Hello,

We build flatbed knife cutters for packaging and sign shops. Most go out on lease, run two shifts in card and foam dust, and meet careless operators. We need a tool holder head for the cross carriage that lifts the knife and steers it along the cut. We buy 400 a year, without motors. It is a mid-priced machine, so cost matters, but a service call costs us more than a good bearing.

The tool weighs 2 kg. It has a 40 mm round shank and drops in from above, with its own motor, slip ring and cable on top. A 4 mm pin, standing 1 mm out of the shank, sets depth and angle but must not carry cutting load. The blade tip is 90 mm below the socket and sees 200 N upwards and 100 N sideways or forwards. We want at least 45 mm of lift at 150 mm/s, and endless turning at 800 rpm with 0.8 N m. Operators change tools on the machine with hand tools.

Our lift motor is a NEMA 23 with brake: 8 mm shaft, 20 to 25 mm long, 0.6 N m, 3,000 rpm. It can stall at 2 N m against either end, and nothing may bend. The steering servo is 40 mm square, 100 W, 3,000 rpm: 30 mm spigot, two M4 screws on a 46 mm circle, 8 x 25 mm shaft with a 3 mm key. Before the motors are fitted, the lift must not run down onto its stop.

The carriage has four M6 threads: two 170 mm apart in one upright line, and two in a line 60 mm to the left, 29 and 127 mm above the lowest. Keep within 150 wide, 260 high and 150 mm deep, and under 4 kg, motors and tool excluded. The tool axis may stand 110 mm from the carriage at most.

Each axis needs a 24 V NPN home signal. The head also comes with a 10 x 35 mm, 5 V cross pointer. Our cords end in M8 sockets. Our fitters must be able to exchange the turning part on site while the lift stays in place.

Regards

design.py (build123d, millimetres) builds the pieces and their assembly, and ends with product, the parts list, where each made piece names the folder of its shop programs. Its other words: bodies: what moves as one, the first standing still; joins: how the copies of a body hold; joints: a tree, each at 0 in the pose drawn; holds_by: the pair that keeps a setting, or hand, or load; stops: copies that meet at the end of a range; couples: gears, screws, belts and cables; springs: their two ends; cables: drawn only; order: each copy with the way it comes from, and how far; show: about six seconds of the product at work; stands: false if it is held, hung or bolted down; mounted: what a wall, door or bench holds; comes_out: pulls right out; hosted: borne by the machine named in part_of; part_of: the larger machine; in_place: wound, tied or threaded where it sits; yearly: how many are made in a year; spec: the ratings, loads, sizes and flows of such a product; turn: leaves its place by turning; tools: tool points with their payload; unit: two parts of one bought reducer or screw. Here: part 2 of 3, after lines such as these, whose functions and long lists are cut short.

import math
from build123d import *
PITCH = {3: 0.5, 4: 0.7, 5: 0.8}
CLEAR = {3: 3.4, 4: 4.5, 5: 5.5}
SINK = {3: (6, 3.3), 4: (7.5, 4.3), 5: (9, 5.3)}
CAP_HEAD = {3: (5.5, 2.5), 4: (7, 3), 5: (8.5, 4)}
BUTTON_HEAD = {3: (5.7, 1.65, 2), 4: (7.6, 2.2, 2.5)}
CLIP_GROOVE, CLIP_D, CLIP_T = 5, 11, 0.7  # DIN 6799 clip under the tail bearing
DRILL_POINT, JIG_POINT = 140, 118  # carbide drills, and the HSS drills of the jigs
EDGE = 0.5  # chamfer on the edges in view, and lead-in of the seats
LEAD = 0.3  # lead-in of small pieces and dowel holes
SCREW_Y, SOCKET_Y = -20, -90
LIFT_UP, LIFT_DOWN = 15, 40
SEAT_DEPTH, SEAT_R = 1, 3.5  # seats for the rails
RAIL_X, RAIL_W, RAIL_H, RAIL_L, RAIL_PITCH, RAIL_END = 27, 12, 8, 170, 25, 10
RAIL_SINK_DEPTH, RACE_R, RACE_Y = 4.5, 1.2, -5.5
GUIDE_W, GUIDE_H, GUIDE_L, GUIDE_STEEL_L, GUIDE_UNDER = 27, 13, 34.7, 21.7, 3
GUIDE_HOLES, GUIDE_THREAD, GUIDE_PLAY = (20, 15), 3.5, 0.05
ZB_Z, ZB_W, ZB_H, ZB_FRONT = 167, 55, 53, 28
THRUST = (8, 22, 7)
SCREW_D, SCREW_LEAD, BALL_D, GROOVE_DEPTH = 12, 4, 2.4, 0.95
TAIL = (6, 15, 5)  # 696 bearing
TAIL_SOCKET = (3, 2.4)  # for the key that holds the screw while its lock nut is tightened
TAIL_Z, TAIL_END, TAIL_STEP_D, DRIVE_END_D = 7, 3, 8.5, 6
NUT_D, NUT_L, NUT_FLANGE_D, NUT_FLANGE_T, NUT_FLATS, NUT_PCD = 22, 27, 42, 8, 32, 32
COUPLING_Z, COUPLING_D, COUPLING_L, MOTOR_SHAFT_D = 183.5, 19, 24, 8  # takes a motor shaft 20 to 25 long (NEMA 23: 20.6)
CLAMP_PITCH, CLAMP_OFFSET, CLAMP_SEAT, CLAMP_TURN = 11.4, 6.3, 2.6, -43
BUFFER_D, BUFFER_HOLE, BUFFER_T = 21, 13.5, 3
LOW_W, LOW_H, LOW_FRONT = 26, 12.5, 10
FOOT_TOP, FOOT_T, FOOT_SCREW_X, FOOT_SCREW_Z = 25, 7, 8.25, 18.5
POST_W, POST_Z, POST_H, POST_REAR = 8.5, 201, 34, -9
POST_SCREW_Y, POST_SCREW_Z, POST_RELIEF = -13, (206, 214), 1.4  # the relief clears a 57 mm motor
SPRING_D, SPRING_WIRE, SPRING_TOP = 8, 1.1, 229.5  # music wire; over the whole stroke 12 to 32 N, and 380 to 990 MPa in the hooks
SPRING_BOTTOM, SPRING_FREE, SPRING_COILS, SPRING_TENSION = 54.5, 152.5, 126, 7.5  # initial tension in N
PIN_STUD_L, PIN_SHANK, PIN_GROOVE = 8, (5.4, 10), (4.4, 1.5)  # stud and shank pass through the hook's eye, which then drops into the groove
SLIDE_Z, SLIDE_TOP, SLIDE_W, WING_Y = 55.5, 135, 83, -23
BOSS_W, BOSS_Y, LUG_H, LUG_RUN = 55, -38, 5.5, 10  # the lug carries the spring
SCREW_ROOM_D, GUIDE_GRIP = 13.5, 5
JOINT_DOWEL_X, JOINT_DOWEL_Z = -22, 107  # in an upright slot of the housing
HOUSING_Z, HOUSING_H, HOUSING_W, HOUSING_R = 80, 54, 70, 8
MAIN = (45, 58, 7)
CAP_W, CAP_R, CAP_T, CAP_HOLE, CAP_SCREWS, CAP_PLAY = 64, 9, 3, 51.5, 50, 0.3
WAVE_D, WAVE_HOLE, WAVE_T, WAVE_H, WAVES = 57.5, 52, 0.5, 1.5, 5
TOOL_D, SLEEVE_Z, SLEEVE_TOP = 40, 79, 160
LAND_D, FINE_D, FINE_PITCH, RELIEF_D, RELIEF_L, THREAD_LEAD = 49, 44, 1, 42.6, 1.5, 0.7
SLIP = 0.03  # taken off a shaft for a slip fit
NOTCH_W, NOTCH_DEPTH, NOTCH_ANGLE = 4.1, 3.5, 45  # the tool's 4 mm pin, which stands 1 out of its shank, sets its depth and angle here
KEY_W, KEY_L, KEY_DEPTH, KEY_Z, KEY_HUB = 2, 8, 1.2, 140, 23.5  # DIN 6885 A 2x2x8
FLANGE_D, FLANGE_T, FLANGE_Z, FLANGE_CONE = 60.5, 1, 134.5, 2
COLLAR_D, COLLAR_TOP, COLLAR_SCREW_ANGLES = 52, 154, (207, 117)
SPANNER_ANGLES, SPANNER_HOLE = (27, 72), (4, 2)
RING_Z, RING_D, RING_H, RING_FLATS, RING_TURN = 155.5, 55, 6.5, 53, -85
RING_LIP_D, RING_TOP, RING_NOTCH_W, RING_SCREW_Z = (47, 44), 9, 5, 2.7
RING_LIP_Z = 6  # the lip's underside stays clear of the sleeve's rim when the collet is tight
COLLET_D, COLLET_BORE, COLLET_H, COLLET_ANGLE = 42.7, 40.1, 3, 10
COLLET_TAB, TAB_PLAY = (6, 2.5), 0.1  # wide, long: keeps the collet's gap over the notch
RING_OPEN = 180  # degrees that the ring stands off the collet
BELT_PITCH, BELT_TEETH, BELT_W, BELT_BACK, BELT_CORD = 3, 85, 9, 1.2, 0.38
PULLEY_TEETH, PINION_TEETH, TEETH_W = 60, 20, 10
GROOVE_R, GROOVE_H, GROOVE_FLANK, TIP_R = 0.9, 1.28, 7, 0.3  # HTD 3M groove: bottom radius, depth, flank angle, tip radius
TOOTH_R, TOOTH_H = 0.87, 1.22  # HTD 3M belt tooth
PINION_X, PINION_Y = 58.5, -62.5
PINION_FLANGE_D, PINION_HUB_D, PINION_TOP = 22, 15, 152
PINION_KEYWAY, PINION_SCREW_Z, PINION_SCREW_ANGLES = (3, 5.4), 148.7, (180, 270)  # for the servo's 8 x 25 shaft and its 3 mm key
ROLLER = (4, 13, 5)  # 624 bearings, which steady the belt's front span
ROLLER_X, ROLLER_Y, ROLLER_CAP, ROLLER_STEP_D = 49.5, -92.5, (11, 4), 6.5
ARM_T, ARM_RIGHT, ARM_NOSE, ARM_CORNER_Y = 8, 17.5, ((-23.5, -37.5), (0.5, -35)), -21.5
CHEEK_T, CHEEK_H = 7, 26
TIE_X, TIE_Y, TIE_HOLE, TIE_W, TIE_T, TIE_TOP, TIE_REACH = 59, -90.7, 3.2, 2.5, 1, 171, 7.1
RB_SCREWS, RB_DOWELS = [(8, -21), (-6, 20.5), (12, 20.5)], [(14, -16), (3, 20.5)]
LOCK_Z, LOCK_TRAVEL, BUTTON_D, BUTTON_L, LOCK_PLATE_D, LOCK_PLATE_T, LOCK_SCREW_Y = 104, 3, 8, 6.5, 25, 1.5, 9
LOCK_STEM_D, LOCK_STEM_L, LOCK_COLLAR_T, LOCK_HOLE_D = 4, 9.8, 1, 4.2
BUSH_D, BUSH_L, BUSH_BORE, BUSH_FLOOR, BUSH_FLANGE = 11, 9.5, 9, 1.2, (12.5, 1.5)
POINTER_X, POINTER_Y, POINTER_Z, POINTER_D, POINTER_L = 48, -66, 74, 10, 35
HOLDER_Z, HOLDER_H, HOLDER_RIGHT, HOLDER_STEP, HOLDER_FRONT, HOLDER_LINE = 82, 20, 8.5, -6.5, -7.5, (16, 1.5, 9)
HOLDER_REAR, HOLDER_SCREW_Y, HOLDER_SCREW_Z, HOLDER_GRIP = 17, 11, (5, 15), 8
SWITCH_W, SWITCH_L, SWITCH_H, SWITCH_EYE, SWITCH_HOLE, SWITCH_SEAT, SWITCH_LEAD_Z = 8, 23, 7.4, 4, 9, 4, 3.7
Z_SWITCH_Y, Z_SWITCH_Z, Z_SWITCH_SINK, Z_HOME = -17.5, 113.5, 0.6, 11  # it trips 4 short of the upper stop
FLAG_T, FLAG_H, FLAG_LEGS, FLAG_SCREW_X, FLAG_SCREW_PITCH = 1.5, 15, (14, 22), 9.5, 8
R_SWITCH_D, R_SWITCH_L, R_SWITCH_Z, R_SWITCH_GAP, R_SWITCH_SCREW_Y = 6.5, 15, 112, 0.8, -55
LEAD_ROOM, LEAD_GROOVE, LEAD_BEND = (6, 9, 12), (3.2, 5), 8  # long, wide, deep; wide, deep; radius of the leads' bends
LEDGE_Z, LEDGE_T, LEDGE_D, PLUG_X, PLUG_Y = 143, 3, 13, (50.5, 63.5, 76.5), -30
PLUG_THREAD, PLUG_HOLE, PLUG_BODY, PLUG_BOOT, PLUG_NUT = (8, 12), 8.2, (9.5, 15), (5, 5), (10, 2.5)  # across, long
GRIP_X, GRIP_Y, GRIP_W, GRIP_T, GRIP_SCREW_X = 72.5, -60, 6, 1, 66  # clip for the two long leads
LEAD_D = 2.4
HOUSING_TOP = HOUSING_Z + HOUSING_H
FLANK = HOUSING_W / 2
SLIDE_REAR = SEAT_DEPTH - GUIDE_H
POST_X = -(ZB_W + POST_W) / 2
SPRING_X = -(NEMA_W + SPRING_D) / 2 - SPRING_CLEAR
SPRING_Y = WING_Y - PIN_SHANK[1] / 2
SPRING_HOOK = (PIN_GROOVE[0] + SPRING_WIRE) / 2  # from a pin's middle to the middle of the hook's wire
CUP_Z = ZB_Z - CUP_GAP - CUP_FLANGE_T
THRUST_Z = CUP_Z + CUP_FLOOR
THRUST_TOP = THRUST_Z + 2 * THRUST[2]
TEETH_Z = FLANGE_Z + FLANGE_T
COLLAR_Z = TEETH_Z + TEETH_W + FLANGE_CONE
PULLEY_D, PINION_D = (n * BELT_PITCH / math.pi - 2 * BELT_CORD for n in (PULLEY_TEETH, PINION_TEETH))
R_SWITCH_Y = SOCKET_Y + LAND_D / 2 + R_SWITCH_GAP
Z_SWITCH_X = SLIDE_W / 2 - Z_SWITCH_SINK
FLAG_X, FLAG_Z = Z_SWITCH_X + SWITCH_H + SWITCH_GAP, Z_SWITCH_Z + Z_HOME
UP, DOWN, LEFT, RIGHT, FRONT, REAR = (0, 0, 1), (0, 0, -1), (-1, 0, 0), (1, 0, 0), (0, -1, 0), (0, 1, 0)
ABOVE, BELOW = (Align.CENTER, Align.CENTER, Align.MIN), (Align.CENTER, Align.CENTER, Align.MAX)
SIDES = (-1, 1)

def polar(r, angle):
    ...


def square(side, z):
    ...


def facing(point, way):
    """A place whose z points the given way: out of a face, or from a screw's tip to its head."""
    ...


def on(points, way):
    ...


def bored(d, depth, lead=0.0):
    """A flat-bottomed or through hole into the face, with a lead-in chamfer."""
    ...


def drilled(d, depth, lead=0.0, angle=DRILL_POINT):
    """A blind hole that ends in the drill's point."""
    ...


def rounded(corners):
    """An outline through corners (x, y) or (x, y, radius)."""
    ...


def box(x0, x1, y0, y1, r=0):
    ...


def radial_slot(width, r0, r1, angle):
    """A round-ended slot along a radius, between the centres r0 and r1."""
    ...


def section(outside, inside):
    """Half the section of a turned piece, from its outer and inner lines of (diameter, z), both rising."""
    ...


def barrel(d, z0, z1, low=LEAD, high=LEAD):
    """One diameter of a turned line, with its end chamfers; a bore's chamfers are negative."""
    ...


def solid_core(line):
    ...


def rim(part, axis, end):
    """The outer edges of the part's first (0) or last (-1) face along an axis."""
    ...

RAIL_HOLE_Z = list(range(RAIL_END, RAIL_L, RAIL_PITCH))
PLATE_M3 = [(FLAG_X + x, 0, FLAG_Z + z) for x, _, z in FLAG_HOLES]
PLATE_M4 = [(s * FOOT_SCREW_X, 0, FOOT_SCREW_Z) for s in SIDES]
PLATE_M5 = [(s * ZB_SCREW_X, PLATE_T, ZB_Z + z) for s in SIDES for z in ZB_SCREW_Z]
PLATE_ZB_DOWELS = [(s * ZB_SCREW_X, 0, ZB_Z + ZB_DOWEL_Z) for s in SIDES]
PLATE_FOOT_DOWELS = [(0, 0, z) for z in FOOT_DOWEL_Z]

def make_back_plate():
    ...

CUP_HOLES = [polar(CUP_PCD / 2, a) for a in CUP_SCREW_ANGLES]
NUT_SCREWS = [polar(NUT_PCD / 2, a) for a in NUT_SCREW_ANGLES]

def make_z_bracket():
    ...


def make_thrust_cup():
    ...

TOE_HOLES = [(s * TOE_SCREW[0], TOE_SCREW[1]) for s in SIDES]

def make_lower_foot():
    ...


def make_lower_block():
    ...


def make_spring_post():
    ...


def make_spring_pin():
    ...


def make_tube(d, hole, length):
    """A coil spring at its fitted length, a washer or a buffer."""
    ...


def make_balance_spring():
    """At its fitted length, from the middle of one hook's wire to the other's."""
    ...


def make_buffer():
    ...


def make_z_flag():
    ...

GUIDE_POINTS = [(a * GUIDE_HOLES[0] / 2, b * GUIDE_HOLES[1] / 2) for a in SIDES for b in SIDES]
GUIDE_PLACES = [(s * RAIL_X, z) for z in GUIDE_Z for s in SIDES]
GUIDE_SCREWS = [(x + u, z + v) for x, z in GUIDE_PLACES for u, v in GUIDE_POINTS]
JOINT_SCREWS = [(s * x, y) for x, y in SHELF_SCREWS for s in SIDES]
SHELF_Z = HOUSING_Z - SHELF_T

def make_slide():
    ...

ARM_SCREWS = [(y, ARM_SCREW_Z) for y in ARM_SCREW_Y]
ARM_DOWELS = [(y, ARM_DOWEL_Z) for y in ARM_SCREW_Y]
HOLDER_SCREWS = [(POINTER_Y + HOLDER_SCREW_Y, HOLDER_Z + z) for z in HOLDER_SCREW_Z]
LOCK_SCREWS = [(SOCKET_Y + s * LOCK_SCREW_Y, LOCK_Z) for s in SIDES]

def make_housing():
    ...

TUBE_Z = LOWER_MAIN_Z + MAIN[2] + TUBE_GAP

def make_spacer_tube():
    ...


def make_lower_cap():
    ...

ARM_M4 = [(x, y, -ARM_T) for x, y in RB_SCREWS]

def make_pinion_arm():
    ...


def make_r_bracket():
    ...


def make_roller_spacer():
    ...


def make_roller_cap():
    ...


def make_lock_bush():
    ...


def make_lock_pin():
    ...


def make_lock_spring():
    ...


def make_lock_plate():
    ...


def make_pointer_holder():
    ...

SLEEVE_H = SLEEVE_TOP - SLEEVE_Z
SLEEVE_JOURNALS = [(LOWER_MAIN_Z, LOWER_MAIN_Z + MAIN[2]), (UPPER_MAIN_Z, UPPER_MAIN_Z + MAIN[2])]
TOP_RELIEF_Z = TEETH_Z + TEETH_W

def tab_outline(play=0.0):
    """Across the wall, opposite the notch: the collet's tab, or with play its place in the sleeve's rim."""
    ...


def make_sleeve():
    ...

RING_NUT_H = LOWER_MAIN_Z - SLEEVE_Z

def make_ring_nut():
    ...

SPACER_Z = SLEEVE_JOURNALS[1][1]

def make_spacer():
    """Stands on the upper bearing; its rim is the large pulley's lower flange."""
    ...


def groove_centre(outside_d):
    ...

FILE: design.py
def toothed(outside_d, teeth):
    """The section of an HTD 3M pulley: round-bottomed grooves whose flanks flare into rounded tips."""
    back, side = polar(GROOVE_R, 90 - GROOVE_FLANK)
    out, flare = polar(GROOVE_H, GROOVE_FLANK)
    with BuildSketch() as groove:
        with BuildLine():
            Polyline((-back, side), (out - back, side + flare), (out - back, -side - flare), (-back, -side))
            ThreePointArc((-back, -side), (-GROOVE_R, 0), (-back, side))
        make_face()
    with BuildSketch() as sketch:
        Circle(outside_d / 2)
        with PolarLocations(groove_centre(outside_d), teeth):
            add(groove.sketch, mode=Mode.SUBTRACT)
        fillet([v for v in sketch.vertices() if math.hypot(v.X, v.Y) > outside_d / 2 - 0.01], TIP_R)
    return sketch.sketch


PULLEY_H = TEETH_W + FLANGE_CONE
PULLEY_FLANGE = [(FLANGE_D, TEETH_W), (FLANGE_D, TEETH_W + FLANGE_T), (COLLAR_D, PULLEY_H)]
PULLEY_IN = barrel(MAIN[0], 0, PULLEY_H, -LEAD, -LEAD)


def make_pulley():
    with BuildPart() as part:
        extrude(toothed(PULLEY_D, PULLEY_TEETH), TEETH_W, dir=UP)
        revolve(section(PULLEY_FLANGE, solid_core(PULLEY_FLANGE)), Axis.Z)
        revolve(section(PULLEY_IN, solid_core(PULLEY_IN)), Axis.Z, mode=Mode.SUBTRACT)
        Box(KEY_HUB, KEY_W, PULLEY_H, align=(Align.MIN, Align.CENTER, Align.MIN), mode=Mode.SUBTRACT)
    return part.part


COLLAR_H = COLLAR_TOP - COLLAR_Z
COLLAR_OUT, COLLAR_IN = barrel(COLLAR_D, 0, COLLAR_H), barrel(FINE_D, 0, COLLAR_H, -LEAD, -LEAD)


def radial(r, angle, z):
    """A place on a round face, its z pointing outward."""
    return facing((*polar(r, angle), z), (*polar(1, angle), 0))


def make_collar():
    with BuildPart() as part:
        revolve(section(COLLAR_OUT, COLLAR_IN), Axis.Z)
        with Locations(*[radial(COLLAR_D / 2, a, COLLAR_H / 2) for a in COLLAR_SCREW_ANGLES]):
            bored(3, COLLAR_D - FINE_D)
        with Locations(*[radial(COLLAR_D / 2, a, COLLAR_H / 2) for a in SPANNER_ANGLES]):
            drilled(*SPANNER_HOLE, angle=JIG_POINT)
    return part.part


def cone_d(height):
    """The collet's cone at a height above its seat."""
    return COLLET_D - 2 * height * math.tan(math.radians(COLLET_ANGLE))


COLLET_OUT = [(COLLET_D, -COLLET_TAB[1]), (COLLET_D, 0), (cone_d(COLLET_H), COLLET_H)]
COLLET_IN = barrel(COLLET_BORE, -COLLET_TAB[1], COLLET_H, 0, -LEAD)


def collet_gap():
    """Lets the collet close, and the tool's pin through."""
    return radial_slot(RING_NOTCH_W, TOOL_D / 2 - RING_NOTCH_W / 2, FINE_D / 2 + RING_NOTCH_W / 2, NOTCH_ANGLE)


def make_collet():
    with BuildPart() as part:
        revolve(section(COLLET_OUT, COLLET_IN), Axis.Z)
        with BuildSketch() as skirt:
            Circle(COLLET_D)
            add(tab_outline(), mode=Mode.SUBTRACT)
        extrude(skirt.sketch, COLLET_TAB[1], dir=DOWN, mode=Mode.SUBTRACT)
        extrude(collet_gap(), COLLET_H, dir=UP, mode=Mode.SUBTRACT)
    return part.part


RING_RELIEF_D = FINE_D + 0.4
RING_SEAT_Z = SLEEVE_TOP - RING_Z + FINE_PITCH * RING_OPEN / 360
RING_HOLE = cone_d(RING_TOP - EDGE - RING_SEAT_Z)
RING_OUT = barrel(RING_D, 0, RING_H, LEAD, EDGE) + [(RING_LIP_D[0], RING_H), (RING_LIP_D[1], RING_TOP)]
RING_IN = (barrel(FINE_D, 0, RING_LIP_Z - RELIEF_L, -LEAD, 0) + barrel(RING_RELIEF_D, RING_LIP_Z - RELIEF_L, RING_LIP_Z, 0, 0)
           + [(cone_d(RING_LIP_Z - RING_SEAT_Z), RING_LIP_Z), (RING_HOLE, RING_TOP - EDGE), (RING_HOLE + 2 * EDGE, RING_TOP)])


def ring_hexagon():
    with BuildSketch() as sketch:
        RegularPolygon(RING_FLATS / 2, 6, major_radius=False, rotation=RING_TURN + 30)
    return sketch.sketch


def ring_notch():
    """Lets the tool's pin through the cone while the ring is open."""
    return radial_slot(RING_NOTCH_W, RING_HOLE / 2 - RING_NOTCH_W, RING_RELIEF_D / 2 - RING_NOTCH_W / 2 + 0.8, NOTCH_ANGLE)


def make_lock_ring():
    with BuildPart() as part:
        revolve(section(RING_OUT, RING_IN), Axis.Z)
        extrude(ring_hexagon(), RING_TOP, mode=Mode.INTERSECT)
        extrude(Plane.XY.offset(RING_LIP_Z) * ring_notch(), RING_TOP, mode=Mode.SUBTRACT)
        with Locations(radial(RING_FLATS / 2, RING_TURN, RING_SCREW_Z)):
            bored(3, (RING_FLATS - FINE_D) / 2 + 0.3)
    return part.part


# ---------------------------------------------------------------- bought parts

def key_socket(across, z, depth):
    with BuildSketch(Plane.XY.offset(z)) as sketch:
        RegularPolygon(across / 2, 6, major_radius=False)
    extrude(sketch.sketch, depth, dir=DOWN, mode=Mode.SUBTRACT)


def make_screw(d, length, head, key):
    """A socket screw from the line of its head; the shank hangs below the head."""
    line = barrel(d, -length, head[0][1], 0.12 * d, 0) + head[head[0][0] == d:]
    with BuildPart() as part:
        revolve(section(line, solid_core(line)), Axis.Z)
        key_socket(key, line[-1][1], min(0.55 * d, 0.7 * (line[-1][1] - head[0][1])))
    return part.part


def make_cap_screw(d, length):
    across, key = CAP_HEAD[d]
    return make_screw(d, length, barrel(across, 0, d, 0, 0.09 * d), key)


def make_button_screw(d, length):
    across, high, key = BUTTON_HEAD[d]
    return make_screw(d, length, [(across, 0), (across, 0.15 * high), (0.91 * across, 0.4 * high), (0.72 * across, 0.75 * high), (0.45 * across, high)], key)


def make_countersunk_screw(length):
    return make_screw(3, length, [(3, -1.86), (6.7, 0)], 2)


def make_set_screw(length):
    return make_screw(3, length, [(3, -1.6), (3, 0)], 1.5)


def make_dowel(d, length):
    line = barrel(d, 0, length, 0.1 * d, 0.1 * d)
    with BuildPart() as part:
        revolve(section(line, solid_core(line)), Axis.Z)
    return part.part


def make_nut(d, flats, high):
    line = [(flats, 0), (1.16 * flats, 0.2 * high), (1.16 * flats, 0.8 * high), (flats, high)]
    with BuildPart() as part:
        with BuildSketch():
            RegularPolygon(flats / 2, 6, major_radius=False)
        extrude(amount=high)
        revolve(section(line, [(d, 0), (d, high)]), Axis.Z, mode=Mode.INTERSECT)
    return part.part


def make_clip():
    with BuildPart() as part:
        with BuildSketch():
            Circle(CLIP_D / 2)
            Circle(CLIP_GROOVE / 2, mode=Mode.SUBTRACT)
            Rectangle(CLIP_D, 0.82 * CLIP_GROOVE, align=(Align.MIN, Align.CENTER), mode=Mode.SUBTRACT)
        extrude(amount=CLIP_T)
    return part.part


def make_inner_ring(size):
    bore, outside, wide = size
    with BuildPart() as part:
        revolve(section(barrel(bore + 0.32 * (outside - bore), 0, wide, 0, 0), barrel(bore, 0, wide, -0.2, -0.2)), Axis.Z)
    return part.part


def make_outer_ring(size):
    """With the balls and both seals, which lie below the ring's faces."""
    bore, outside, wide = size
    gap, land, below = bore + 0.32 * (outside - bore) + 0.1, outside - 0.25 * (outside - bore), 0.3
    inside = barrel(land, 0, below, 0, 0) + barrel(gap, below, wide - below, 0, 0) + barrel(land, wide - below, wide, 0, 0)
    with BuildPart() as part:
        revolve(section(barrel(outside, 0, wide), inside), Axis.Z)
    return part.part


def make_wave_spring():
    rise, count = (WAVE_H - WAVE_T) / 2, 12 * WAVES
    edges = [Edge.make_spline([Vector(*polar(d / 2, 360 * k / count), rise * (1 + math.cos(2 * math.pi * WAVES * k / count))) for k in range(count)], periodic=True)
             for d in (WAVE_D, WAVE_HOLE)]
    with BuildPart() as part:
        add(Solid.extrude(Face.make_surface_from_curves(*edges), (0, 0, WAVE_T)))
    return part.part


def rail_section(play=0.0):
    with BuildSketch() as sketch:
        Rectangle(RAIL_W + 2 * play, RAIL_H + play, align=(Align.CENTER, Align.MAX))
        chamfer(sketch.vertices().group_by(Axis.Y)[0], EDGE)
        with Locations(*[(s * RAIL_W / 2, RACE_Y) for s in SIDES]):
            Circle(RACE_R - play, mode=Mode.SUBTRACT)
    return sketch.sketch


def make_rail():
    with BuildPart() as part:
        extrude(rail_section(), RAIL_L)
        with on([(0, -RAIL_H, z) for z in RAIL_HOLE_Z], FRONT):
            bored(3.5, RAIL_H)
            bored(6, RAIL_SINK_DEPTH, EDGE)
    return part.part


def make_guide_block():
    with BuildPart() as part:
        extrude(box(-GUIDE_W / 2, GUIDE_W / 2, -GUIDE_H, -GUIDE_UNDER), GUIDE_STEEL_L / 2, both=True)
        extrude(box(0.3 - GUIDE_W / 2, GUIDE_W / 2 - 0.3, 0.3 - GUIDE_H, -GUIDE_UNDER, 1), GUIDE_L / 2, both=True)
        extrude(rail_section(GUIDE_PLAY), GUIDE_L, both=True, mode=Mode.SUBTRACT)
        with on([(u, -GUIDE_H, v) for u, v in GUIDE_POINTS], FRONT):
            bored(3, GUIDE_THREAD + 0.5)
    return part.part


LOCK_THREAD_TOP = THRUST_TOP + 5
SCREW_TOP = COUPLING_Z + COUPLING_L / 2 - 1
RACE_START = TAIL_Z + TAIL[2] + 1


def make_ball_screw():
    """The bearing shoulders, clip groove, key socket and M8x1 thread are machined by the screw's maker."""
    clip = TAIL_Z - CLIP_T - 0.05
    line = (barrel(TAIL[0], TAIL_END, clip, EDGE, 0) + barrel(CLIP_GROOVE, clip, TAIL_Z, 0, 0) + barrel(TAIL[0], TAIL_Z, RACE_START - 1, 0, 0)
            + barrel(TAIL_STEP_D, RACE_START - 1, RACE_START, 0, 0) + barrel(SCREW_D, RACE_START, THRUST_Z, EDGE, 0)
            + barrel(THRUST[0], THRUST_Z, LOCK_THREAD_TOP, 0, EDGE) + barrel(DRIVE_END_D, LOCK_THREAD_TOP, SCREW_TOP, 0, EDGE))
    centre = (SCREW_D + BALL_D) / 2 - GROOVE_DEPTH
    with BuildPart() as turn:
        with BuildSketch(Plane.XZ):
            with Locations((centre, 0)):
                Circle(BALL_D / 2)
        sweep(path=Edge.make_helix(SCREW_LEAD, SCREW_LEAD, centre), is_frenet=True)
    with BuildPart() as part:
        revolve(section(line, solid_core(line)), Axis.Z)
        with Locations(*[Location((0, 0, RACE_START + 2 + SCREW_LEAD * k), (0, 0, 100)) for k in range(int((THRUST_Z - RACE_START - 4) / SCREW_LEAD))]):
            add(turn.part, mode=Mode.SUBTRACT)
        key_socket(TAIL_SOCKET[0], TAIL_END + TAIL_SOCKET[1], TAIL_SOCKET[1])
    return part.part


def make_ball_nut():
    with BuildPart() as part:
        with BuildSketch():
            Circle(NUT_FLANGE_D / 2)
            Rectangle(NUT_FLANGE_D + 1, NUT_FLATS, mode=Mode.INTERSECT)
            with Locations(*[polar(NUT_PCD / 2, a + b) for a in (0, 180) for b in (-45, 0, 45)]):
                Circle(CLEAR[4] / 2, mode=Mode.SUBTRACT)
        extrude(amount=NUT_FLANGE_T)
        Cylinder((NUT_D - SLIP) / 2, NUT_L, align=BELOW)
        chamfer(rim(part, Axis.Z, 0), EDGE)
        with on([(0, 0, NUT_FLANGE_T)], UP):
            bored(SCREW_D + 0.1, NUT_FLANGE_T + NUT_L)
    return part.part


CLAMP_Z = [(COUPLING_L + s * CLAMP_PITCH) / 2 for s in SIDES]


def make_coupling():
    """Two slit hubs on a flexure: 6 mm below for the ball screw, 8 mm above for the motor."""
    middle = COUPLING_L / 2
    inside = barrel(DRIVE_END_D, 0, middle - 1, -LEAD, 0) + barrel(MOTOR_SHAFT_D, middle - 1, COUPLING_L, 0, -LEAD)
    outside = barrel(COUPLING_D, 0, middle - 0.4, LEAD, 0) + barrel(COUPLING_D - 2, middle - 0.4, middle + 0.4, 0, 0) + barrel(COUPLING_D, middle + 0.4, COUPLING_L, 0)
    with BuildPart() as part:
        revolve(section(outside, inside), Axis.Z)
        Box(COUPLING_D, 0.6, COUPLING_L, align=(Align.MIN, Align.CENTER, Align.MIN), mode=Mode.SUBTRACT)
        with on([(CLAMP_OFFSET, -COUPLING_D / 2, z) for z in CLAMP_Z], FRONT):
            bored(5.8, COUPLING_D / 2 - CLAMP_SEAT)
            bored(3.2, COUPLING_D / 2)
            bored(3, COUPLING_D)
        with Locations(radial(COUPLING_D / 2, -90 - CLAMP_TURN, COUPLING_L - 1.7)):
            bored(2, 2)
    return part.part


PINION_H = PINION_TOP - TEETH_Z


def make_pinion():
    """A stock pulley with two flanges, its teeth standing on z = 0. It sits on the R servo's shaft, and has no bearing of its own."""
    lower = barrel(PINION_FLANGE_D, -FLANGE_T, 0, 0, LEAD)
    upper = barrel(PINION_FLANGE_D, TEETH_W, TEETH_W + FLANGE_T, LEAD, 0) + barrel(PINION_HUB_D, TEETH_W + FLANGE_T, PINION_H, 0, EDGE)
    with BuildPart() as part:
        extrude(toothed(PINION_D, PINION_TEETH), TEETH_W, dir=UP)
        for line in (lower, upper):
            revolve(section(line, solid_core(line)), Axis.Z)
        with on([(0, 0, PINION_H)], UP):
            bored(MOTOR_SHAFT_D, PINION_H + FLANGE_T, EDGE)
        Box(PINION_KEYWAY[1], PINION_KEYWAY[0], 2 * PINION_H, align=(Align.MIN, Align.CENTER, Align.CENTER), mode=Mode.SUBTRACT)
        with Locations(*[radial(PINION_HUB_D / 2, a, PINION_SCREW_Z - TEETH_Z) for a in PINION_SCREW_ANGLES]):
            bored(3, PINION_HUB_D / 2)
    return part.part


def belt_run(radii):
    """The straight spans round pulley, roller and pinion, anticlockwise; the roller's radius is negative."""
    wheels = list(zip((Vector(0, SOCKET_Y), Vector(ROLLER_X, ROLLER_Y), Vector(PINION_X, PINION_Y)), radii))
    spans = []
    for (a, r), (b, s) in zip(wheels, wheels[1:] + wheels[:1]):
        along, lean = (b - a).normalized(), (r - s) / (b - a).length
        out = along * lean + Vector(along.Y, -along.X) * math.sqrt(1 - lean ** 2)
        spans.append((a + out * r, b + out * s, out))
    return spans


def belt_loop(grow):
    spans = belt_run((PULLEY_D / 2 + grow, grow - ROLLER[1] / 2 - BELT_BACK, PINION_D / 2 + grow))
    with BuildSketch() as sketch:
        with BuildLine():
            for (a, b, _), (c, _, _) in zip(spans, spans[1:] + spans[:1]):
                Line(a, b)
                TangentArc(b, c, tangent=b - a)
        make_face()
    return sketch.sketch


def make_belt():
    teeth = [a + (b - a).normalized() * s - out * (TOOTH_H - TOOTH_R) for a, b, out in belt_run((PULLEY_D / 2, -ROLLER[1] / 2 - BELT_BACK, PINION_D / 2))
             for s in range(10, int((b - a).length) - 5, BELT_PITCH)]
    with BuildPart() as part:
        extrude(belt_loop(BELT_BACK), BELT_W, dir=UP)
        extrude(belt_loop(0), BELT_W, dir=UP, mode=Mode.SUBTRACT)
        with Locations(*teeth):
            Cylinder(TOOTH_R, BELT_W, align=ABOVE)
    return part.part


def make_key():
    with BuildPart() as part:
        with BuildSketch(Plane.YZ):
            SlotOverall(KEY_L, KEY_W, rotation=90)
        extrude(amount=KEY_W)
    return part.part


def make_switch():
    """Its eye is at the origin and looks up; the lead leaves toward +x."""
    with BuildPart() as part:
        extrude(box(-SWITCH_EYE, SWITCH_L - SWITCH_EYE, -SWITCH_W / 2, SWITCH_W / 2, 0.8), SWITCH_H)
        with on([(SWITCH_HOLE, 0, SWITCH_H)], UP):
            bored(3.1, SWITCH_H)
            bored(6, SWITCH_H - SWITCH_SEAT)
        with on([(0, 0, SWITCH_H)], UP):
            bored(5, 0.1)
    return part.part


def make_barrel_switch():
    """Its sensing face is on z = 0; the lead leaves the other end."""
    line = barrel(R_SWITCH_D - 0.05, 0, R_SWITCH_L)
    with BuildPart() as part:
        revolve(section(line, solid_core(line)), Axis.Z)
    return part.part


def make_pointer():
    line = barrel(POINTER_D - 0.05, 0, POINTER_L, EDGE, 1)
    with BuildPart() as part:
        revolve(section(line, [(5, 0), (5, 1.5), (0, 1.5), (0, POINTER_L)]), Axis.Z)
    return part.part


def make_plug(pins):
    """M8 A-coded plug (IEC 61076-2-104), keyed by the pattern of its pins; its shoulder is on z = 0, and the lead leaves the boot below."""
    (d, long), (body, high), (boot, tail) = PLUG_THREAD, PLUG_BODY, PLUG_BOOT
    line = [(boot - 1, -high - tail), (boot, -high)] + barrel(body, -high, 0, 1.5, 0) + barrel(d, 0, long, 0, EDGE)
    with BuildPart() as part:
        revolve(section(line, solid_core(line)), Axis.Z)
        with BuildSketch(Plane.XY.offset(long)):
            Circle(2.8)
            with Locations(*[polar(1.7, 180 * k / (pins - 1)) for k in range(pins)]):
                Circle(0.5, mode=Mode.SUBTRACT)
        extrude(amount=-7, mode=Mode.SUBTRACT)
    return part.part


def make_lead_clip():
    """Hangs from z = 0 by its screw at the origin, and presses two leads against that face."""
    left, right = GRIP_X - GRIP_SCREW_X - LEAD_D, GRIP_X - GRIP_SCREW_X + LEAD_D
    t, low = GRIP_T, -LEAD_D
    strap = [(-GRIP_W / 2, 0), (left, 0), (left, low, 1), (right, low, 1), (right, 0), (right + t, 0), (right + t, low - t, 2), (left - t, low - t, 1.5), (left - t, -t), (-GRIP_W / 2, -t)]
    with BuildPart() as part:
        extrude(Plane.XZ * rounded(strap), GRIP_W / 2, both=True)
        bored(CLEAR[3], t)
    return part.part


def make_cable_tie():
    """Through the arm's hole, round its nose and two leads; the uncut tail stands up."""
    t, w, under, tail = TIE_T, TIE_W / 2, -ARM_T - LEAD_D - 0.2, TIE_TOP - HOUSING_TOP
    side = Plane.YZ.offset(-w)
    loop = side * rounded([(-TIE_REACH - t, under - t, 1.5), (t / 2, under - t, 1.5), (t / 2, t), (-TIE_REACH - t, t, 1)])
    eye = side * box(-TIE_REACH, -t / 2, under, 0)
    tip = Plane.XZ.offset(-t / 2) * rounded([(-w, 2), (w, 2), (w, 12), (w - 2, 20), (w - 1.2, tail - 4), (-0.9, tail), (-2.4, tail), (-w - 1.2, tail - 4), (-w - 2, 20), (-w, 12)])
    with BuildPart() as part:
        extrude(loop, TIE_W, dir=RIGHT)
        extrude(eye, TIE_W, dir=RIGHT, mode=Mode.SUBTRACT)
        Box(3.8, 4, 3.5, align=ABOVE)
        extrude(tip, t, dir=FRONT)
    return part.part


if __name__ == "__main__":
    m3x8, m3x10, m4x10, m4x12, m4x16, m4x22, m4x25, m5x16 = (make_cap_screw(*size) for size in ((3, 8), (3, 10), (4, 10), (4, 12), (4, 16), (4, 22), (4, 25), (5, 16)))
    button3x6, button4x16, countersunk = make_button_screw(3, 6), make_button_screw(4, 16), make_countersunk_screw(10)
    set3x3, set3x4, dowel3x10, dowel4x12 = make_set_screw(3), make_set_screw(4), make_dowel(3, 10), make_dowel(4, 12)
    washer4, switch_plug, plug_nut = make_tube(9, 4.3, 0.8), make_plug(3), make_nut(PLUG_THREAD[0], *PLUG_NUT)
    rail, guide_block, buffer, spring_pin = make_rail(), make_guide_block(), make_buffer(), make_spring_pin()
    inner, outer = ({size: make(size) for size in (THRUST, TAIL, MAIN, ROLLER)} for make in (make_inner_ring, make_outer_ring))
    lift, socket, pinion, roller = Pos(0, SCREW_Y), Pos(0, SOCKET_Y), Pos(PINION_X, PINION_Y, HOUSING_TOP), Pos(ROLLER_X, ROLLER_Y)
    coupling = lift * Location((0, 0, COUPLING_Z), (0, 0, CLAMP_TURN))
    lock = Location((FLANK, SOCKET_Y, LOCK_Z), (0, 90, 0))
    thrust_z = [THRUST_Z + k * THRUST[2] for k in range(2)]
    roller_z = [TEETH_Z + k * ROLLER[2] for k in range(2)]
    assembly = Compound(children=[
        make_back_plate(),  # Back plate-1
        *[Pos(s * RAIL_X, SEAT_DEPTH) * rail for s in SIDES],  # Rail
        *[facing((s * RAIL_X, SEAT_DEPTH - RAIL_H + RAIL_SINK_DEPTH, z), FRONT) * m3x10 for s in SIDES for z in RAIL_HOLE_Z],  # Rail screw
        lift * Pos(0, 0, ZB_Z) * make_z_bracket(),  # Z bracket-1
        *[facing((x, y - SINK[5][1], z), REAR) * m5x16 for x, y, z in PLATE_M5],  # Z bracket screw
        *[facing((x, 6, z), FRONT) * dowel4x12 for x, _, z in PLATE_ZB_DOWELS],  # Z bracket dowel
        lift * Pos(0, 0, CUP_Z) * make_thrust_cup(),  # Thrust cup-1
        *[lift * facing((x, y, CUP_Z + SINK[3][1]), DOWN) * m3x10 for x, y in CUP_HOLES],  # Cup screw
        *[lift * Pos(0, 0, z) * outer[THRUST] for z in thrust_z],  # Thrust outer ring
        *[lift * Pos(0, 0, z) * inner[THRUST] for z in thrust_z],  # Thrust inner ring
        lift * Pos(0, 0, CUP_Z - BUFFER_T) * buffer,  # Buffer-1
        lift * Pos(0, 0, SLIDE_Z - BUFFER_T) * buffer,  # Buffer-2
        lift * make_ball_screw(),  # Ball screw-1
        lift * Pos(0, 0, THRUST_TOP) * make_nut(8, 13, 4),  # Lock nut-1
        coupling * make_coupling(),  # Coupling-1
        *[coupling * facing((CLAMP_OFFSET, -CLAMP_SEAT, z), FRONT) * m3x8 for z in CLAMP_Z],  # Clamp screw
        lift * Pos(0, 0, TAIL_Z) * outer[TAIL],  # Tail outer ring-1
        lift * Pos(0, 0, TAIL_Z) * inner[TAIL],  # Tail inner ring-1
        lift * Pos(0, 0, TAIL_Z - CLIP_T) * make_clip(),  # Tail clip-1
        lift * make_lower_block(),  # Lower block-1
        lift * make_lower_foot(),  # Lower foot-1
        *[facing((x, 6, z), FRONT) * dowel4x12 for x, _, z in PLATE_FOOT_DOWELS],  # Foot dowel
        *[lift * Pos(x, y, LOW_H - SINK[3][1]) * m3x8 for x, y in TOE_HOLES],  # Toe screw
        *[facing((x, SINK[4][1] - FOOT_T, z), FRONT) * m4x10 for x, _, z in PLATE_M4],  # Foot screw
        Pos(POST_X, WING_Y, POST_Z) * make_spring_post(),  # Spring post-1
        *[facing((POST_X - POST_W / 2 + SINK[3][1], POST_SCREW_Y, z), LEFT) * m3x10 for z in POST_SCREW_Z],  # Post screw
        *[facing((SPRING_X, WING_Y, z), FRONT) * spring_pin for z in (SPRING_TOP, SPRING_BOTTOM)],  # Spring pin
        Pos(SPRING_X, SPRING_Y, SPRING_BOTTOM - SPRING_HOOK) * make_balance_spring(),  # Balance spring-1
        Pos(FLAG_X, 0, FLAG_Z) * make_z_flag(),  # Z flag-1
        *[facing((x, -FLAG_T, z), FRONT) * button3x6 for x, _, z in PLATE_M3],  # Flag screw
        Plane((Z_SWITCH_X, Z_SWITCH_Y, Z_SWITCH_Z), x_dir=UP, z_dir=RIGHT).location * make_switch(),  # Home switch-1
        facing((Z_SWITCH_X + SWITCH_SEAT, Z_SWITCH_Y, Z_SWITCH_Z + SWITCH_HOLE), RIGHT) * m3x10,  # Switch screw-1
        facing((0, R_SWITCH_Y, R_SWITCH_Z), REAR) * make_barrel_switch(),  # R switch-1
        Pos(0, R_SWITCH_SCREW_Y, R_SWITCH_Z + (R_SWITCH_D - 0.05) / 2 + 4) * set3x4,  # R switch screw-1
        *[Pos(x, PLUG_Y, LEDGE_Z) * switch_plug for x in PLUG_X[:2]],  # Harness plug
        Pos(PLUG_X[2], PLUG_Y, LEDGE_Z) * make_plug(4),  # Pointer plug-1
        *[Pos(x, PLUG_Y, LEDGE_Z + LEDGE_T) * plug_nut for x in PLUG_X],  # Plug nut
        Pos(GRIP_SCREW_X, GRIP_Y, HOUSING_TOP - ARM_T) * make_lead_clip(),  # Lead clip-1
        facing((GRIP_SCREW_X, GRIP_Y, HOUSING_TOP - ARM_T - GRIP_T), DOWN) * button3x6,  # Clip screw-1
        lift * Pos(0, 0, SLIDE_Z) * make_slide(),  # Slide-1
        *[Pos(x, SEAT_DEPTH, z) * guide_block for x, z in GUIDE_PLACES],  # Guide block
        *[facing((x, SLIDE_REAR - GUIDE_GRIP, z), FRONT) * m3x8 for x, z in GUIDE_SCREWS],  # Guide screw
        lift * Pos(0, 0, SLIDE_TOP) * make_ball_nut(),  # Ball nut-1
        *[lift * Pos(x, y, SLIDE_TOP + NUT_FLANGE_T) * button4x16 for x, y in NUT_SCREWS],  # Nut screw
        socket * Pos(0, 0, HOUSING_Z) * make_housing(),  # Housing-1
        *[facing((x, y, SHELF_Z), DOWN) * m4x25 for x, y in JOINT_SCREWS],  # Housing screw
        facing((JOINT_DOWEL_X, BOSS_Y + 7, JOINT_DOWEL_Z), FRONT) * dowel4x12,  # Housing dowel-1
        *[socket * Pos(0, 0, z) * outer[MAIN] for z, _ in SLEEVE_JOURNALS],  # Socket outer ring
        *[socket * Pos(0, 0, z) * inner[MAIN] for z, _ in SLEEVE_JOURNALS],  # Socket inner ring
        socket * Pos(0, 0, TUBE_Z) * make_spacer_tube(),  # Spacer tube-1
        socket * Pos(0, 0, HOUSING_Z + CAP_T) * make_wave_spring(),  # Wave spring-1
        socket * Pos(0, 0, HOUSING_Z) * make_lower_cap(),  # Lower cap-1
        *[socket * facing((x, y, z + 0.05), DOWN) * countersunk for x, y, z in square(CAP_SCREWS, HOUSING_Z)],  # Cap screw
        socket * Pos(0, 0, SLEEVE_Z) * make_sleeve(),  # Sleeve-1
        socket * Pos(0, 0, SLEEVE_Z) * make_ring_nut(),  # Ring nut-1
        socket * Pos(0, 0, SPACER_Z) * make_spacer(),  # Spacer-1
        socket * Pos(MAIN[0] / 2 - KEY_DEPTH, 0, KEY_Z) * make_key(),  # Key-1
        socket * Pos(0, 0, TEETH_Z) * make_pulley(),  # Pulley-1
        socket * Pos(0, 0, COLLAR_Z) * make_collar(),  # Collar-1

        *[socket * radial(FINE_D / 2 + 4, a, COLLAR_Z + COLLAR_H / 2) * set3x4 for a in COLLAR_SCREW_ANGLES],  # Collar screw
        socket * Pos(0, 0, SLEEVE_TOP) * make_collet(),  # Collet-1
        socket * Pos(0, 0, RING_Z) * make_lock_ring(),  # Lock ring-1
        socket * radial(FINE_D / 2 + 4, RING_TURN, RING_Z + RING_SCREW_Z) * set3x4,  # Ring screw-1
        lock * Pos(0, 0, -BUSH_L) * make_lock_bush(),  # Lock bush-1
        lock * Pos(0, 0, BUSH_FLOOR - BUSH_L) * make_lock_spring(),  # Lock spring-1
        lock * make_lock_pin(),  # Lock pin-1
        lock * make_lock_plate(),  # Lock plate-1
        *[facing((FLANK + LOCK_PLATE_T, y, z), RIGHT) * button3x6 for y, z in LOCK_SCREWS],  # Lock plate screw
        pinion * make_pinion_arm(),  # Pinion arm-1
        *[facing((FLANK - 7, y, z), RIGHT) * dowel4x12 for y, z in ARM_DOWELS],  # Arm dowel
        *[facing((FLANK + CHEEK_T, y, z), RIGHT) * washer4 for y, z in ARM_SCREWS],  # Arm washer
        *[facing((FLANK + CHEEK_T + 0.8, y, z), RIGHT) * m4x16 for y, z in ARM_SCREWS],  # Arm screw
        Pos(PINION_X, PINION_Y, TEETH_Z) * make_pinion(),  # Pinion-1
        *[pinion * radial(MOTOR_SHAFT_D / 2 + 3.2, a, PINION_SCREW_Z - HOUSING_TOP) * set3x3 for a in PINION_SCREW_ANGLES],  # Pinion screw
        Pos(0, 0, TEETH_Z + (TEETH_W - BELT_W) / 2) * make_belt(),  # Belt-1
        roller * Pos(0, 0, HOUSING_TOP) * make_roller_spacer(),  # Roller spacer-1
        *[roller * Pos(0, 0, z) * outer[ROLLER] for z in roller_z],  # Roller outer ring
        *[roller * Pos(0, 0, z) * inner[ROLLER] for z in roller_z],  # Roller inner ring
        roller * Pos(0, 0, TEETH_Z + TEETH_W) * make_roller_cap(),  # Roller cap-1
        roller * Pos(0, 0, TEETH_Z + TEETH_W + ROLLER_CAP[1]) * m4x22,  # Roller screw-1
        pinion * make_r_bracket(),  # R bracket-1
        *[pinion * facing((x, y, z + SINK[4][1]), DOWN) * m4x12 for x, y, z in ARM_M4],  # R bracket screw
        *[pinion * Pos(x, y, -5) * dowel3x10 for x, y in RB_DOWELS],  # R bracket dowel
        Pos(POINTER_X, POINTER_Y, HOLDER_Z) * make_pointer_holder(),  # Pointer holder-1
        *[facing((FLANK + HOLDER_GRIP, y, z), RIGHT) * m4x16 for y, z in HOLDER_SCREWS],  # Holder screw
        Pos(POINTER_X, POINTER_Y, POINTER_Z) * make_pointer(),  # Pointer-1
        facing((POINTER_X + (POINTER_D - 0.05) / 2 + 3, POINTER_Y, HOLDER_Z + HOLDER_H / 2), RIGHT) * set3x3,  # Pointer screw-1
        Pos(TIE_X, TIE_Y, HOUSING_TOP) * make_cable_tie(),  # Cable tie-1
    ])


def copies(name, first, last=None):
    """The first copies of a piece, or those from first to last."""
    return [f"{name}-{k}" for k in (range(first, last + 1) if last else range(1, first + 1))]


def made(name, material, finish, **more):
    return {name: {"folder": name.lower().replace(" ", "_"), "material": material, "finish": finish, **more}}


def bought(what, finish, *names, **more):
    return {name: {"bought": what, "finish": finish, **more} for name in names}


def thread(male, d, pitch, start, end):
    return {"male": male, "d": d, "pitch": pitch, "from": list(start), "to": list(end)}


def fine(male, z0, z1):
    return thread(male, FINE_D, FINE_PITCH, (0, 0, z0), (0, 0, z1))


def put(names, way, travel):
    return {"put": names if isinstance(names, list) else [names], "from": list(way), "travel": travel}


def bearing(name, k):
    return [f"{name} outer ring-{k}", f"{name} inner ring-{k}"]


def outward(angle):
    return (*polar(1, angle), 0)


ALU, PALE, CLEAR_COAT, BRIGHT, BLACK = "aluminium 6061-T6", "#d2d4d4 anodised aluminium", "anodised aluminium", "stainless steel", "blackened steel"
SOFT_TIPPED = {"material": "steel C45", "grams": 0.15, "threads": [thread(True, 3, PITCH[3], (0, 0, 0), (0, 0, -4))]}
EYE_DROP = (SPRING_D - SPRING_WIRE) / 2 - SPRING_HOOK
SPRING_ENDS = [[SPRING_X, SPRING_Y, SPRING_TOP + SPRING_HOOK], [SPRING_X, SPRING_Y, SPRING_BOTTOM - SPRING_HOOK]]
LEAD_Z = HOUSING_TOP - ARM_T - LEAD_D / 2
Z_LEAD_X, Z_LEAD_Z = Z_SWITCH_X + SWITCH_LEAD_Z, Z_SWITCH_Z + SWITCH_L - SWITCH_EYE
R_LEAD_Y = R_SWITCH_Y + R_SWITCH_L + LEAD_BEND
PLUG_END = LEDGE_Z - PLUG_BODY[1] - PLUG_BOOT[1]
M8_PLUG = {"material": "brass C360", "grams": 5, "threads": [thread(True, PLUG_THREAD[0], 1, (0, 0, 0), (0, 0, PLUG_THREAD[1]))]}
BLADE = [0, SOCKET_Y, SLEEVE_Z - 90]  # the tip of a fitted tool

product = {
    "name": "Tool holder head for a flatbed knife cutter",
    "yearly": 400,
    "part_of": "flatbed knife cutter",
    "stands": False,
    "mounted": ["Back plate-1"],
    "pieces": {
        **made("Back plate", ALU, PALE), **made("Z bracket", ALU, PALE), **made("Lower block", ALU, PALE), **made("Lower foot", ALU, PALE),
        **made("Spring post", ALU, PALE), **made("Slide", ALU, PALE), **made("Housing", ALU, PALE), **made("Pinion arm", ALU, PALE),
        **made("R bracket", ALU, PALE), **made("Pointer holder", ALU, PALE), **made("Lower cap", ALU, PALE), **made("Roller cap", ALU, PALE),
        **made("Spacer", ALU, PALE), **made("Spacer tube", ALU, "aluminium"), **made("Pulley", ALU, CLEAR_COAT),
        **made("Collar", ALU, CLEAR_COAT, threads=[fine(False, 0, COLLAR_H)]),
        **made("Lock ring", ALU, CLEAR_COAT, threads=[fine(False, 0, RING_LIP_Z - RELIEF_L)]),
        **made("Ring nut", "free-cutting steel 11SMnPb30", BLACK, threads=[fine(False, 0, RING_NUT_H)]),
        **made("Sleeve", "stainless steel 304", BRIGHT, threads=[fine(True, 0, RING_NUT_H - RELIEF_L), fine(True, TOP_RELIEF_Z + RELIEF_L - SLEEVE_Z, SLEEVE_H)]),
        **made("Thrust cup", "free-cutting steel 11SMnPb30", BLACK),
        **made("Collet", "stainless steel 303", BRIGHT),
        **made("Roller spacer", "stainless steel 303", BRIGHT),
        **made("Spring pin", "stainless steel 303", BRIGHT, threads=[thread(True, 4, PITCH[4], (0, 0, -RELIEF_L), (0, 0, -PIN_STUD_L))]),
        **made("Lock pin", "steel C45", BLACK), **made("Lock bush", "brass C360", "brass"), **made("Lock plate", "steel DC01", BLACK),
        **made("Z flag", "steel DC01", "zinc steel"),
        **made("Balance spring", "spring steel", "#3c3836 blackened steel"), **made("Lock spring", "stainless steel 304", BRIGHT),
        **made("Buffer", "rubber NBR", "black rubber"),
        **bought("MGN12 linear guide rail, 170 mm", BRIGHT, "Rail", material="stainless steel 420", grams=110),
        **bought("MGN12C linear guide block", BRIGHT, "Guide block", material="stainless steel 420", grams=34,
                 threads=[thread(False, 3, PITCH[3], (u, -GUIDE_H, v), (u, GUIDE_THREAD - GUIDE_H, v)) for u, v in GUIDE_POINTS]),
        **bought("SFU1204 ball screw with nut, lead 4 mm, ends machined", "steel", "Ball screw", material="bearing steel 100Cr6", grams=125,
                 threads=[thread(True, 8, 1, (0, 0, THRUST_TOP - 1), (0, 0, LOCK_THREAD_TOP))]),
        **bought("SFU1204 ball screw with nut, lead 4 mm, ends machined", "steel", "Ball nut", material="bearing steel 100Cr6", grams=115),
        **bought("clamp coupling D19 L24, bores 6 and 8, 2 N m", "aluminium", "Coupling", material="aluminium 7075-T6", grams=14, inside="black",
                 threads=[thread(False, 3, PITCH[3], (CLAMP_OFFSET, 0.3, z), (CLAMP_OFFSET, 7, z)) for z in CLAMP_Z]),
        **bought("sealed angular contact ball bearing 708A 8x22x7, preloaded pair", "steel", "Thrust outer ring", material="bearing steel 100Cr6", grams=8),
        **bought("sealed angular contact ball bearing 708A 8x22x7, preloaded pair", "steel", "Thrust inner ring", material="bearing steel 100Cr6", grams=4),
        **bought("sealed ball bearing 6809-2RS 45x58x7", "steel", "Socket outer ring", material="bearing steel 100Cr6", grams=26),
        **bought("sealed ball bearing 6809-2RS 45x58x7", "steel", "Socket inner ring", material="bearing steel 100Cr6", grams=14),
        **bought("BEARING 696", "steel", "Tail outer ring", "Tail inner ring"),
        **bought("BEARING 624", "steel", "Roller outer ring", "Roller inner ring"),
        **bought("wave spring washer for 58 mm bearings, 2.7 high free, 150 N at 1.5", BLACK, "Wave spring", material="spring steel", grams=2, flexible=True),
        **bought(f"timing belt HTD {BELT_TEETH * BELT_PITCH}-3M-{BELT_W}, polyurethane", "#16264e rubber", "Belt", material="TPU", grams=6),
        **bought(f"timing pulley HTD 3M, {PINION_TEETH} teeth, two flanges, bore 8 with keyway", "aluminium", "Pinion", material=ALU, grams=7,
                 threads=[thread(False, 3, PITCH[3], *[(*polar(d / 2, a), PINION_SCREW_Z - TEETH_Z) for d in (PINION_HUB_D, MOTOR_SHAFT_D)]) for a in PINION_SCREW_ANGLES]),
        **bought("parallel key DIN 6885 A 2x2x8", "steel", "Key", material="steel C45", grams=0.3),
        **bought("inductive proximity switch GX-F8A, 24 V NPN normally open, 15 mA", "black plastic", "Home switch", material="PBT-GF30", grams=4),
        **bought("inductive proximity switch, smooth barrel 6.5 x 15, flush, range 2, 24 V NPN normally open, 15 mA", BRIGHT, "R switch", material="stainless steel 303", grams=3),
        **bought("red cross laser module 10 x 35, 5 V 40 mA, class 2", "black", "Pointer", material="brass C360", grams=10),
        **bought("M8 3-pin panel plug, moulded on its lead, 30 V 3 A", "black plastic", "Harness plug", **M8_PLUG),
        **bought("M8 4-pin panel plug, moulded on its lead, 30 V 3 A", "black plastic", "Pointer plug", **M8_PLUG),
        **bought("panel nut M8x1, 10 across flats", "nickel", "Plug nut", material="brass C360", grams=0.8,
                 threads=[thread(False, PLUG_THREAD[0], 1, (0, 0, 0), (0, 0, PLUG_NUT[1]))]),
        **bought("nylon cable clip 5 x 2.4", "white plastic", "Lead clip", material="PA6", grams=0.2),
        **bought("nylon cable tie 2.5 x 80", "white plastic", "Cable tie", material="PA6", grams=0.3, flexible=True),
        **bought("ISO4762 M3x8", BRIGHT, "Guide screw", "Toe screw"), **bought("ISO4762 M3x8", BLACK, "Clamp screw"),
        **bought("ISO4762 M3x10", BRIGHT, "Rail screw", "Cup screw", "Post screw", "Switch screw"),
        **bought("ISO4762 M4x10", BRIGHT, "Foot screw"), **bought("ISO4762 M4x12", BRIGHT, "R bracket screw"),
        **bought("ISO4762 M4x16", BRIGHT, "Arm screw", "Holder screw"), **bought("ISO4762 M4x22", BRIGHT, "Roller screw"),
        **bought("ISO4762 M5x16", BRIGHT, "Z bracket screw"), **bought("ISO4762 M4x25", BRIGHT, "Housing screw"),
        **bought("ISO7380 M3x6", BRIGHT, "Flag screw", "Clip screw"), **bought("ISO7380 M3x6", BLACK, "Lock plate screw"),
        **bought("ISO7380 M4x16", BLACK, "Nut screw"), **bought("ISO10642 M3x10", BRIGHT, "Cap screw"),
        **bought("ISO4026 M3x3", BLACK, "Pinion screw", "Pointer screw"),
        **bought("brass-tipped set screw M3x4", BLACK, "Ring screw", "R switch screw", **SOFT_TIPPED),  # the tip spares the sleeve's thread and the switch's barrel
        **bought("brass-tipped set screw M3x4", "#c01820 paint", "Collar screw", **SOFT_TIPPED),  # sealed with lacquer once the collar is tight
        **bought("ISO2338 4x12", "steel", "Z bracket dowel", "Foot dowel", "Housing dowel", "Arm dowel"),
        **bought("ISO2338 3x10", "steel", "R bracket dowel"),
        **bought("ISO7089 M4", BRIGHT, "Arm washer"),
        **bought("ISO4035 M8x1", "steel", "Lock nut"), **bought("DIN6799 5", BLACK, "Tail clip"),
    },
    # The pinion arm is slid in its slots to tension the belt, and the pointer in its holder; both are then screwed fast, and count as fixed
    "bodies": {
        "frame": ["Back plate-1"],
        "ball screw": ["Ball screw-1", "Lock nut-1", "Coupling-1", *copies("Clamp screw", 2), *copies("Thrust inner ring", 2), "Tail inner ring-1", "Tail clip-1"],
        "slide": ["Slide-1", *copies("Guide block", 4), *copies("Guide screw", 16), "Ball nut-1", *copies("Nut screw", 4), "Buffer-2",
                  "Spring pin-2", "Home switch-1", "Switch screw-1", "R switch-1", "R switch screw-1",
                  "Housing-1", *copies("Housing screw", 4), "Housing dowel-1", *copies("Socket outer ring", 2), "Spacer tube-1", "Wave spring-1",
                  "Lower cap-1", *copies("Cap screw", 4), "Lock bush-1", "Lock spring-1", "Lock plate-1", *copies("Lock plate screw", 2),
                  "Pinion arm-1", *copies("Arm dowel", 2), *copies("Arm washer", 2), *copies("Arm screw", 2),
                  "Belt-1", "Roller spacer-1", *copies("Roller inner ring", 2), "Roller cap-1", "Roller screw-1",
                  "R bracket-1", *copies("R bracket screw", 3), *copies("R bracket dowel", 2), "Pointer holder-1", *copies("Holder screw", 2), "Pointer-1",
                  "Pointer screw-1", "Cable tie-1", "Lead clip-1", "Clip screw-1", *copies("Harness plug", 2), "Pointer plug-1", *copies("Plug nut", 3)],
        "socket": ["Sleeve-1", *copies("Socket inner ring", 2), "Ring nut-1", "Spacer-1", "Key-1", "Pulley-1", "Collar-1", *copies("Collar screw", 2), "Collet-1"],
        "lock ring": ["Lock ring-1", "Ring screw-1"],
        "pinion": ["Pinion-1", *copies("Pinion screw", 2)],
        "roller": copies("Roller outer ring", 2),
        "lock pin": ["Lock pin-1"],
    },
    "joins": [
        *[[dowel, host, "press"] for name, host in (("Z bracket dowel", "Back plate-1"), ("Foot dowel", "Back plate-1"), ("Arm dowel", "Housing-1"), ("R bracket dowel", "Pinion arm-1"))
          for dowel in copies(name, 2)],
        ["Housing dowel-1", "Slide-1", "press"],
        *[[ring, "Sleeve-1", "press"] for ring in copies("Socket inner ring", 2)],  # journals ground to k5
        ["Lock nut-1", "Ball screw-1", "glue"], ["Ring nut-1", "Sleeve-1", "glue"],  # these threads are locked with medium threadlocker, as are the fixing screws
        ["Tail inner ring-1", "Ball screw-1", "press"], ["Coupling-1", "Ball screw-1", "clamp"],
        ["Buffer-1", "Thrust cup-1", "glue"], ["Buffer-2", "Slide-1", "glue"], ["Cable tie-1", "Pinion arm-1", "tie"],
    ],
    # Sold without motors: the buyer's Z motor moves the lift and its brake holds it; the spring carries only the bare slide.
    "joints": [
        {"name": "lift", "type": "slide", "on": "frame", "moves": "slide", "at": [0, SCREW_Y, SLIDE_TOP], "axis": UP, "range": [-LIFT_DOWN, LIFT_UP]},
        {"name": "turn", "type": "hinge", "on": "slide", "moves": "socket", "at": [0, SOCKET_Y, HOUSING_TOP], "axis": UP},
        {"name": "ball screw", "type": "hinge", "on": "frame", "moves": "ball screw", "at": [0, SCREW_Y, THRUST_Z], "axis": UP},
        # The pinion comes lying in the belt, under the bracket's opening; it is keyed and screwed to the shaft of the cutter's R servo
        {"name": "pinion", "type": "hinge", "on": "slide", "moves": "pinion", "at": [PINION_X, PINION_Y, HOUSING_TOP], "axis": UP, "hosted": True},
        {"name": "roller", "type": "hinge", "on": "slide", "moves": "roller", "at": [ROLLER_X, ROLLER_Y, TEETH_Z], "axis": UP},
        # The ring's greased cone meets the collet after half a turn, and has closed it on the shank within another half turn
        {"name": "tool lock", "type": "screw", "on": "socket", "moves": "lock ring", "at": [0, SOCKET_Y, RING_Z], "axis": UP, "pitch": FINE_PITCH,
         "range": [-RING_OPEN, 360 * (SLEEVE_TOP - RING_Z) / FINE_PITCH], "comes_out": True, "holds_by": ["Ring screw-1", "Sleeve-1"]},
        {"name": "spindle lock", "type": "slide", "on": "slide", "moves": "lock pin", "at": [FLANK, SOCKET_Y, LOCK_Z], "axis": LEFT, "range": [0, LOCK_TRAVEL]},
    ],
    "stops": [
        {"joint": "lift", "at": LIFT_UP, "between": ["Ball nut-1", "Buffer-1"]},
        {"joint": "lift", "at": -LIFT_DOWN, "between": ["Buffer-2", "Lower block-1"]},
        {"joint": "tool lock", "at": -RING_OPEN, "between": ["Lock ring-1", "Collet-1"]},
        {"joint": "spindle lock", "at": 0, "between": ["Lock pin-1", "Lock plate-1"]},
        {"joint": "spindle lock", "at": LOCK_TRAVEL, "between": ["Lock pin-1", "Sleeve-1"]},
    ],
    "couples": [
        {"follows": "ball screw", "drive": "lift", "ratio": -360 / SCREW_LEAD, "between": ["Ball screw-1", "Ball nut-1"], "unit": True},
        {"follows": "pinion", "drive": "turn", "between": ["Pinion-1", "Pulley-1"], "belt": "Belt-1"},
        {"follows": "roller", "drive": "turn", "between": ["Roller outer ring-1", "Pulley-1"], "belt": "Belt-1", "crossed": True},
    ],
    "springs": [
        {"copy": "Balance spring-1", "from": ["frame", SPRING_ENDS[0]], "to": ["slide", SPRING_ENDS[1]]},
        {"copy": "Lock spring-1", "from": ["slide", [FLANK - BUSH_L + BUSH_FLOOR, SOCKET_Y, LOCK_Z]], "to": ["lock pin", [FLANK - LOCK_COLLAR_T, SOCKET_Y, LOCK_Z]]},
    ],
    "tools": [{"on": "Sleeve-1", "at": BLADE, "payload_kg": 2}],
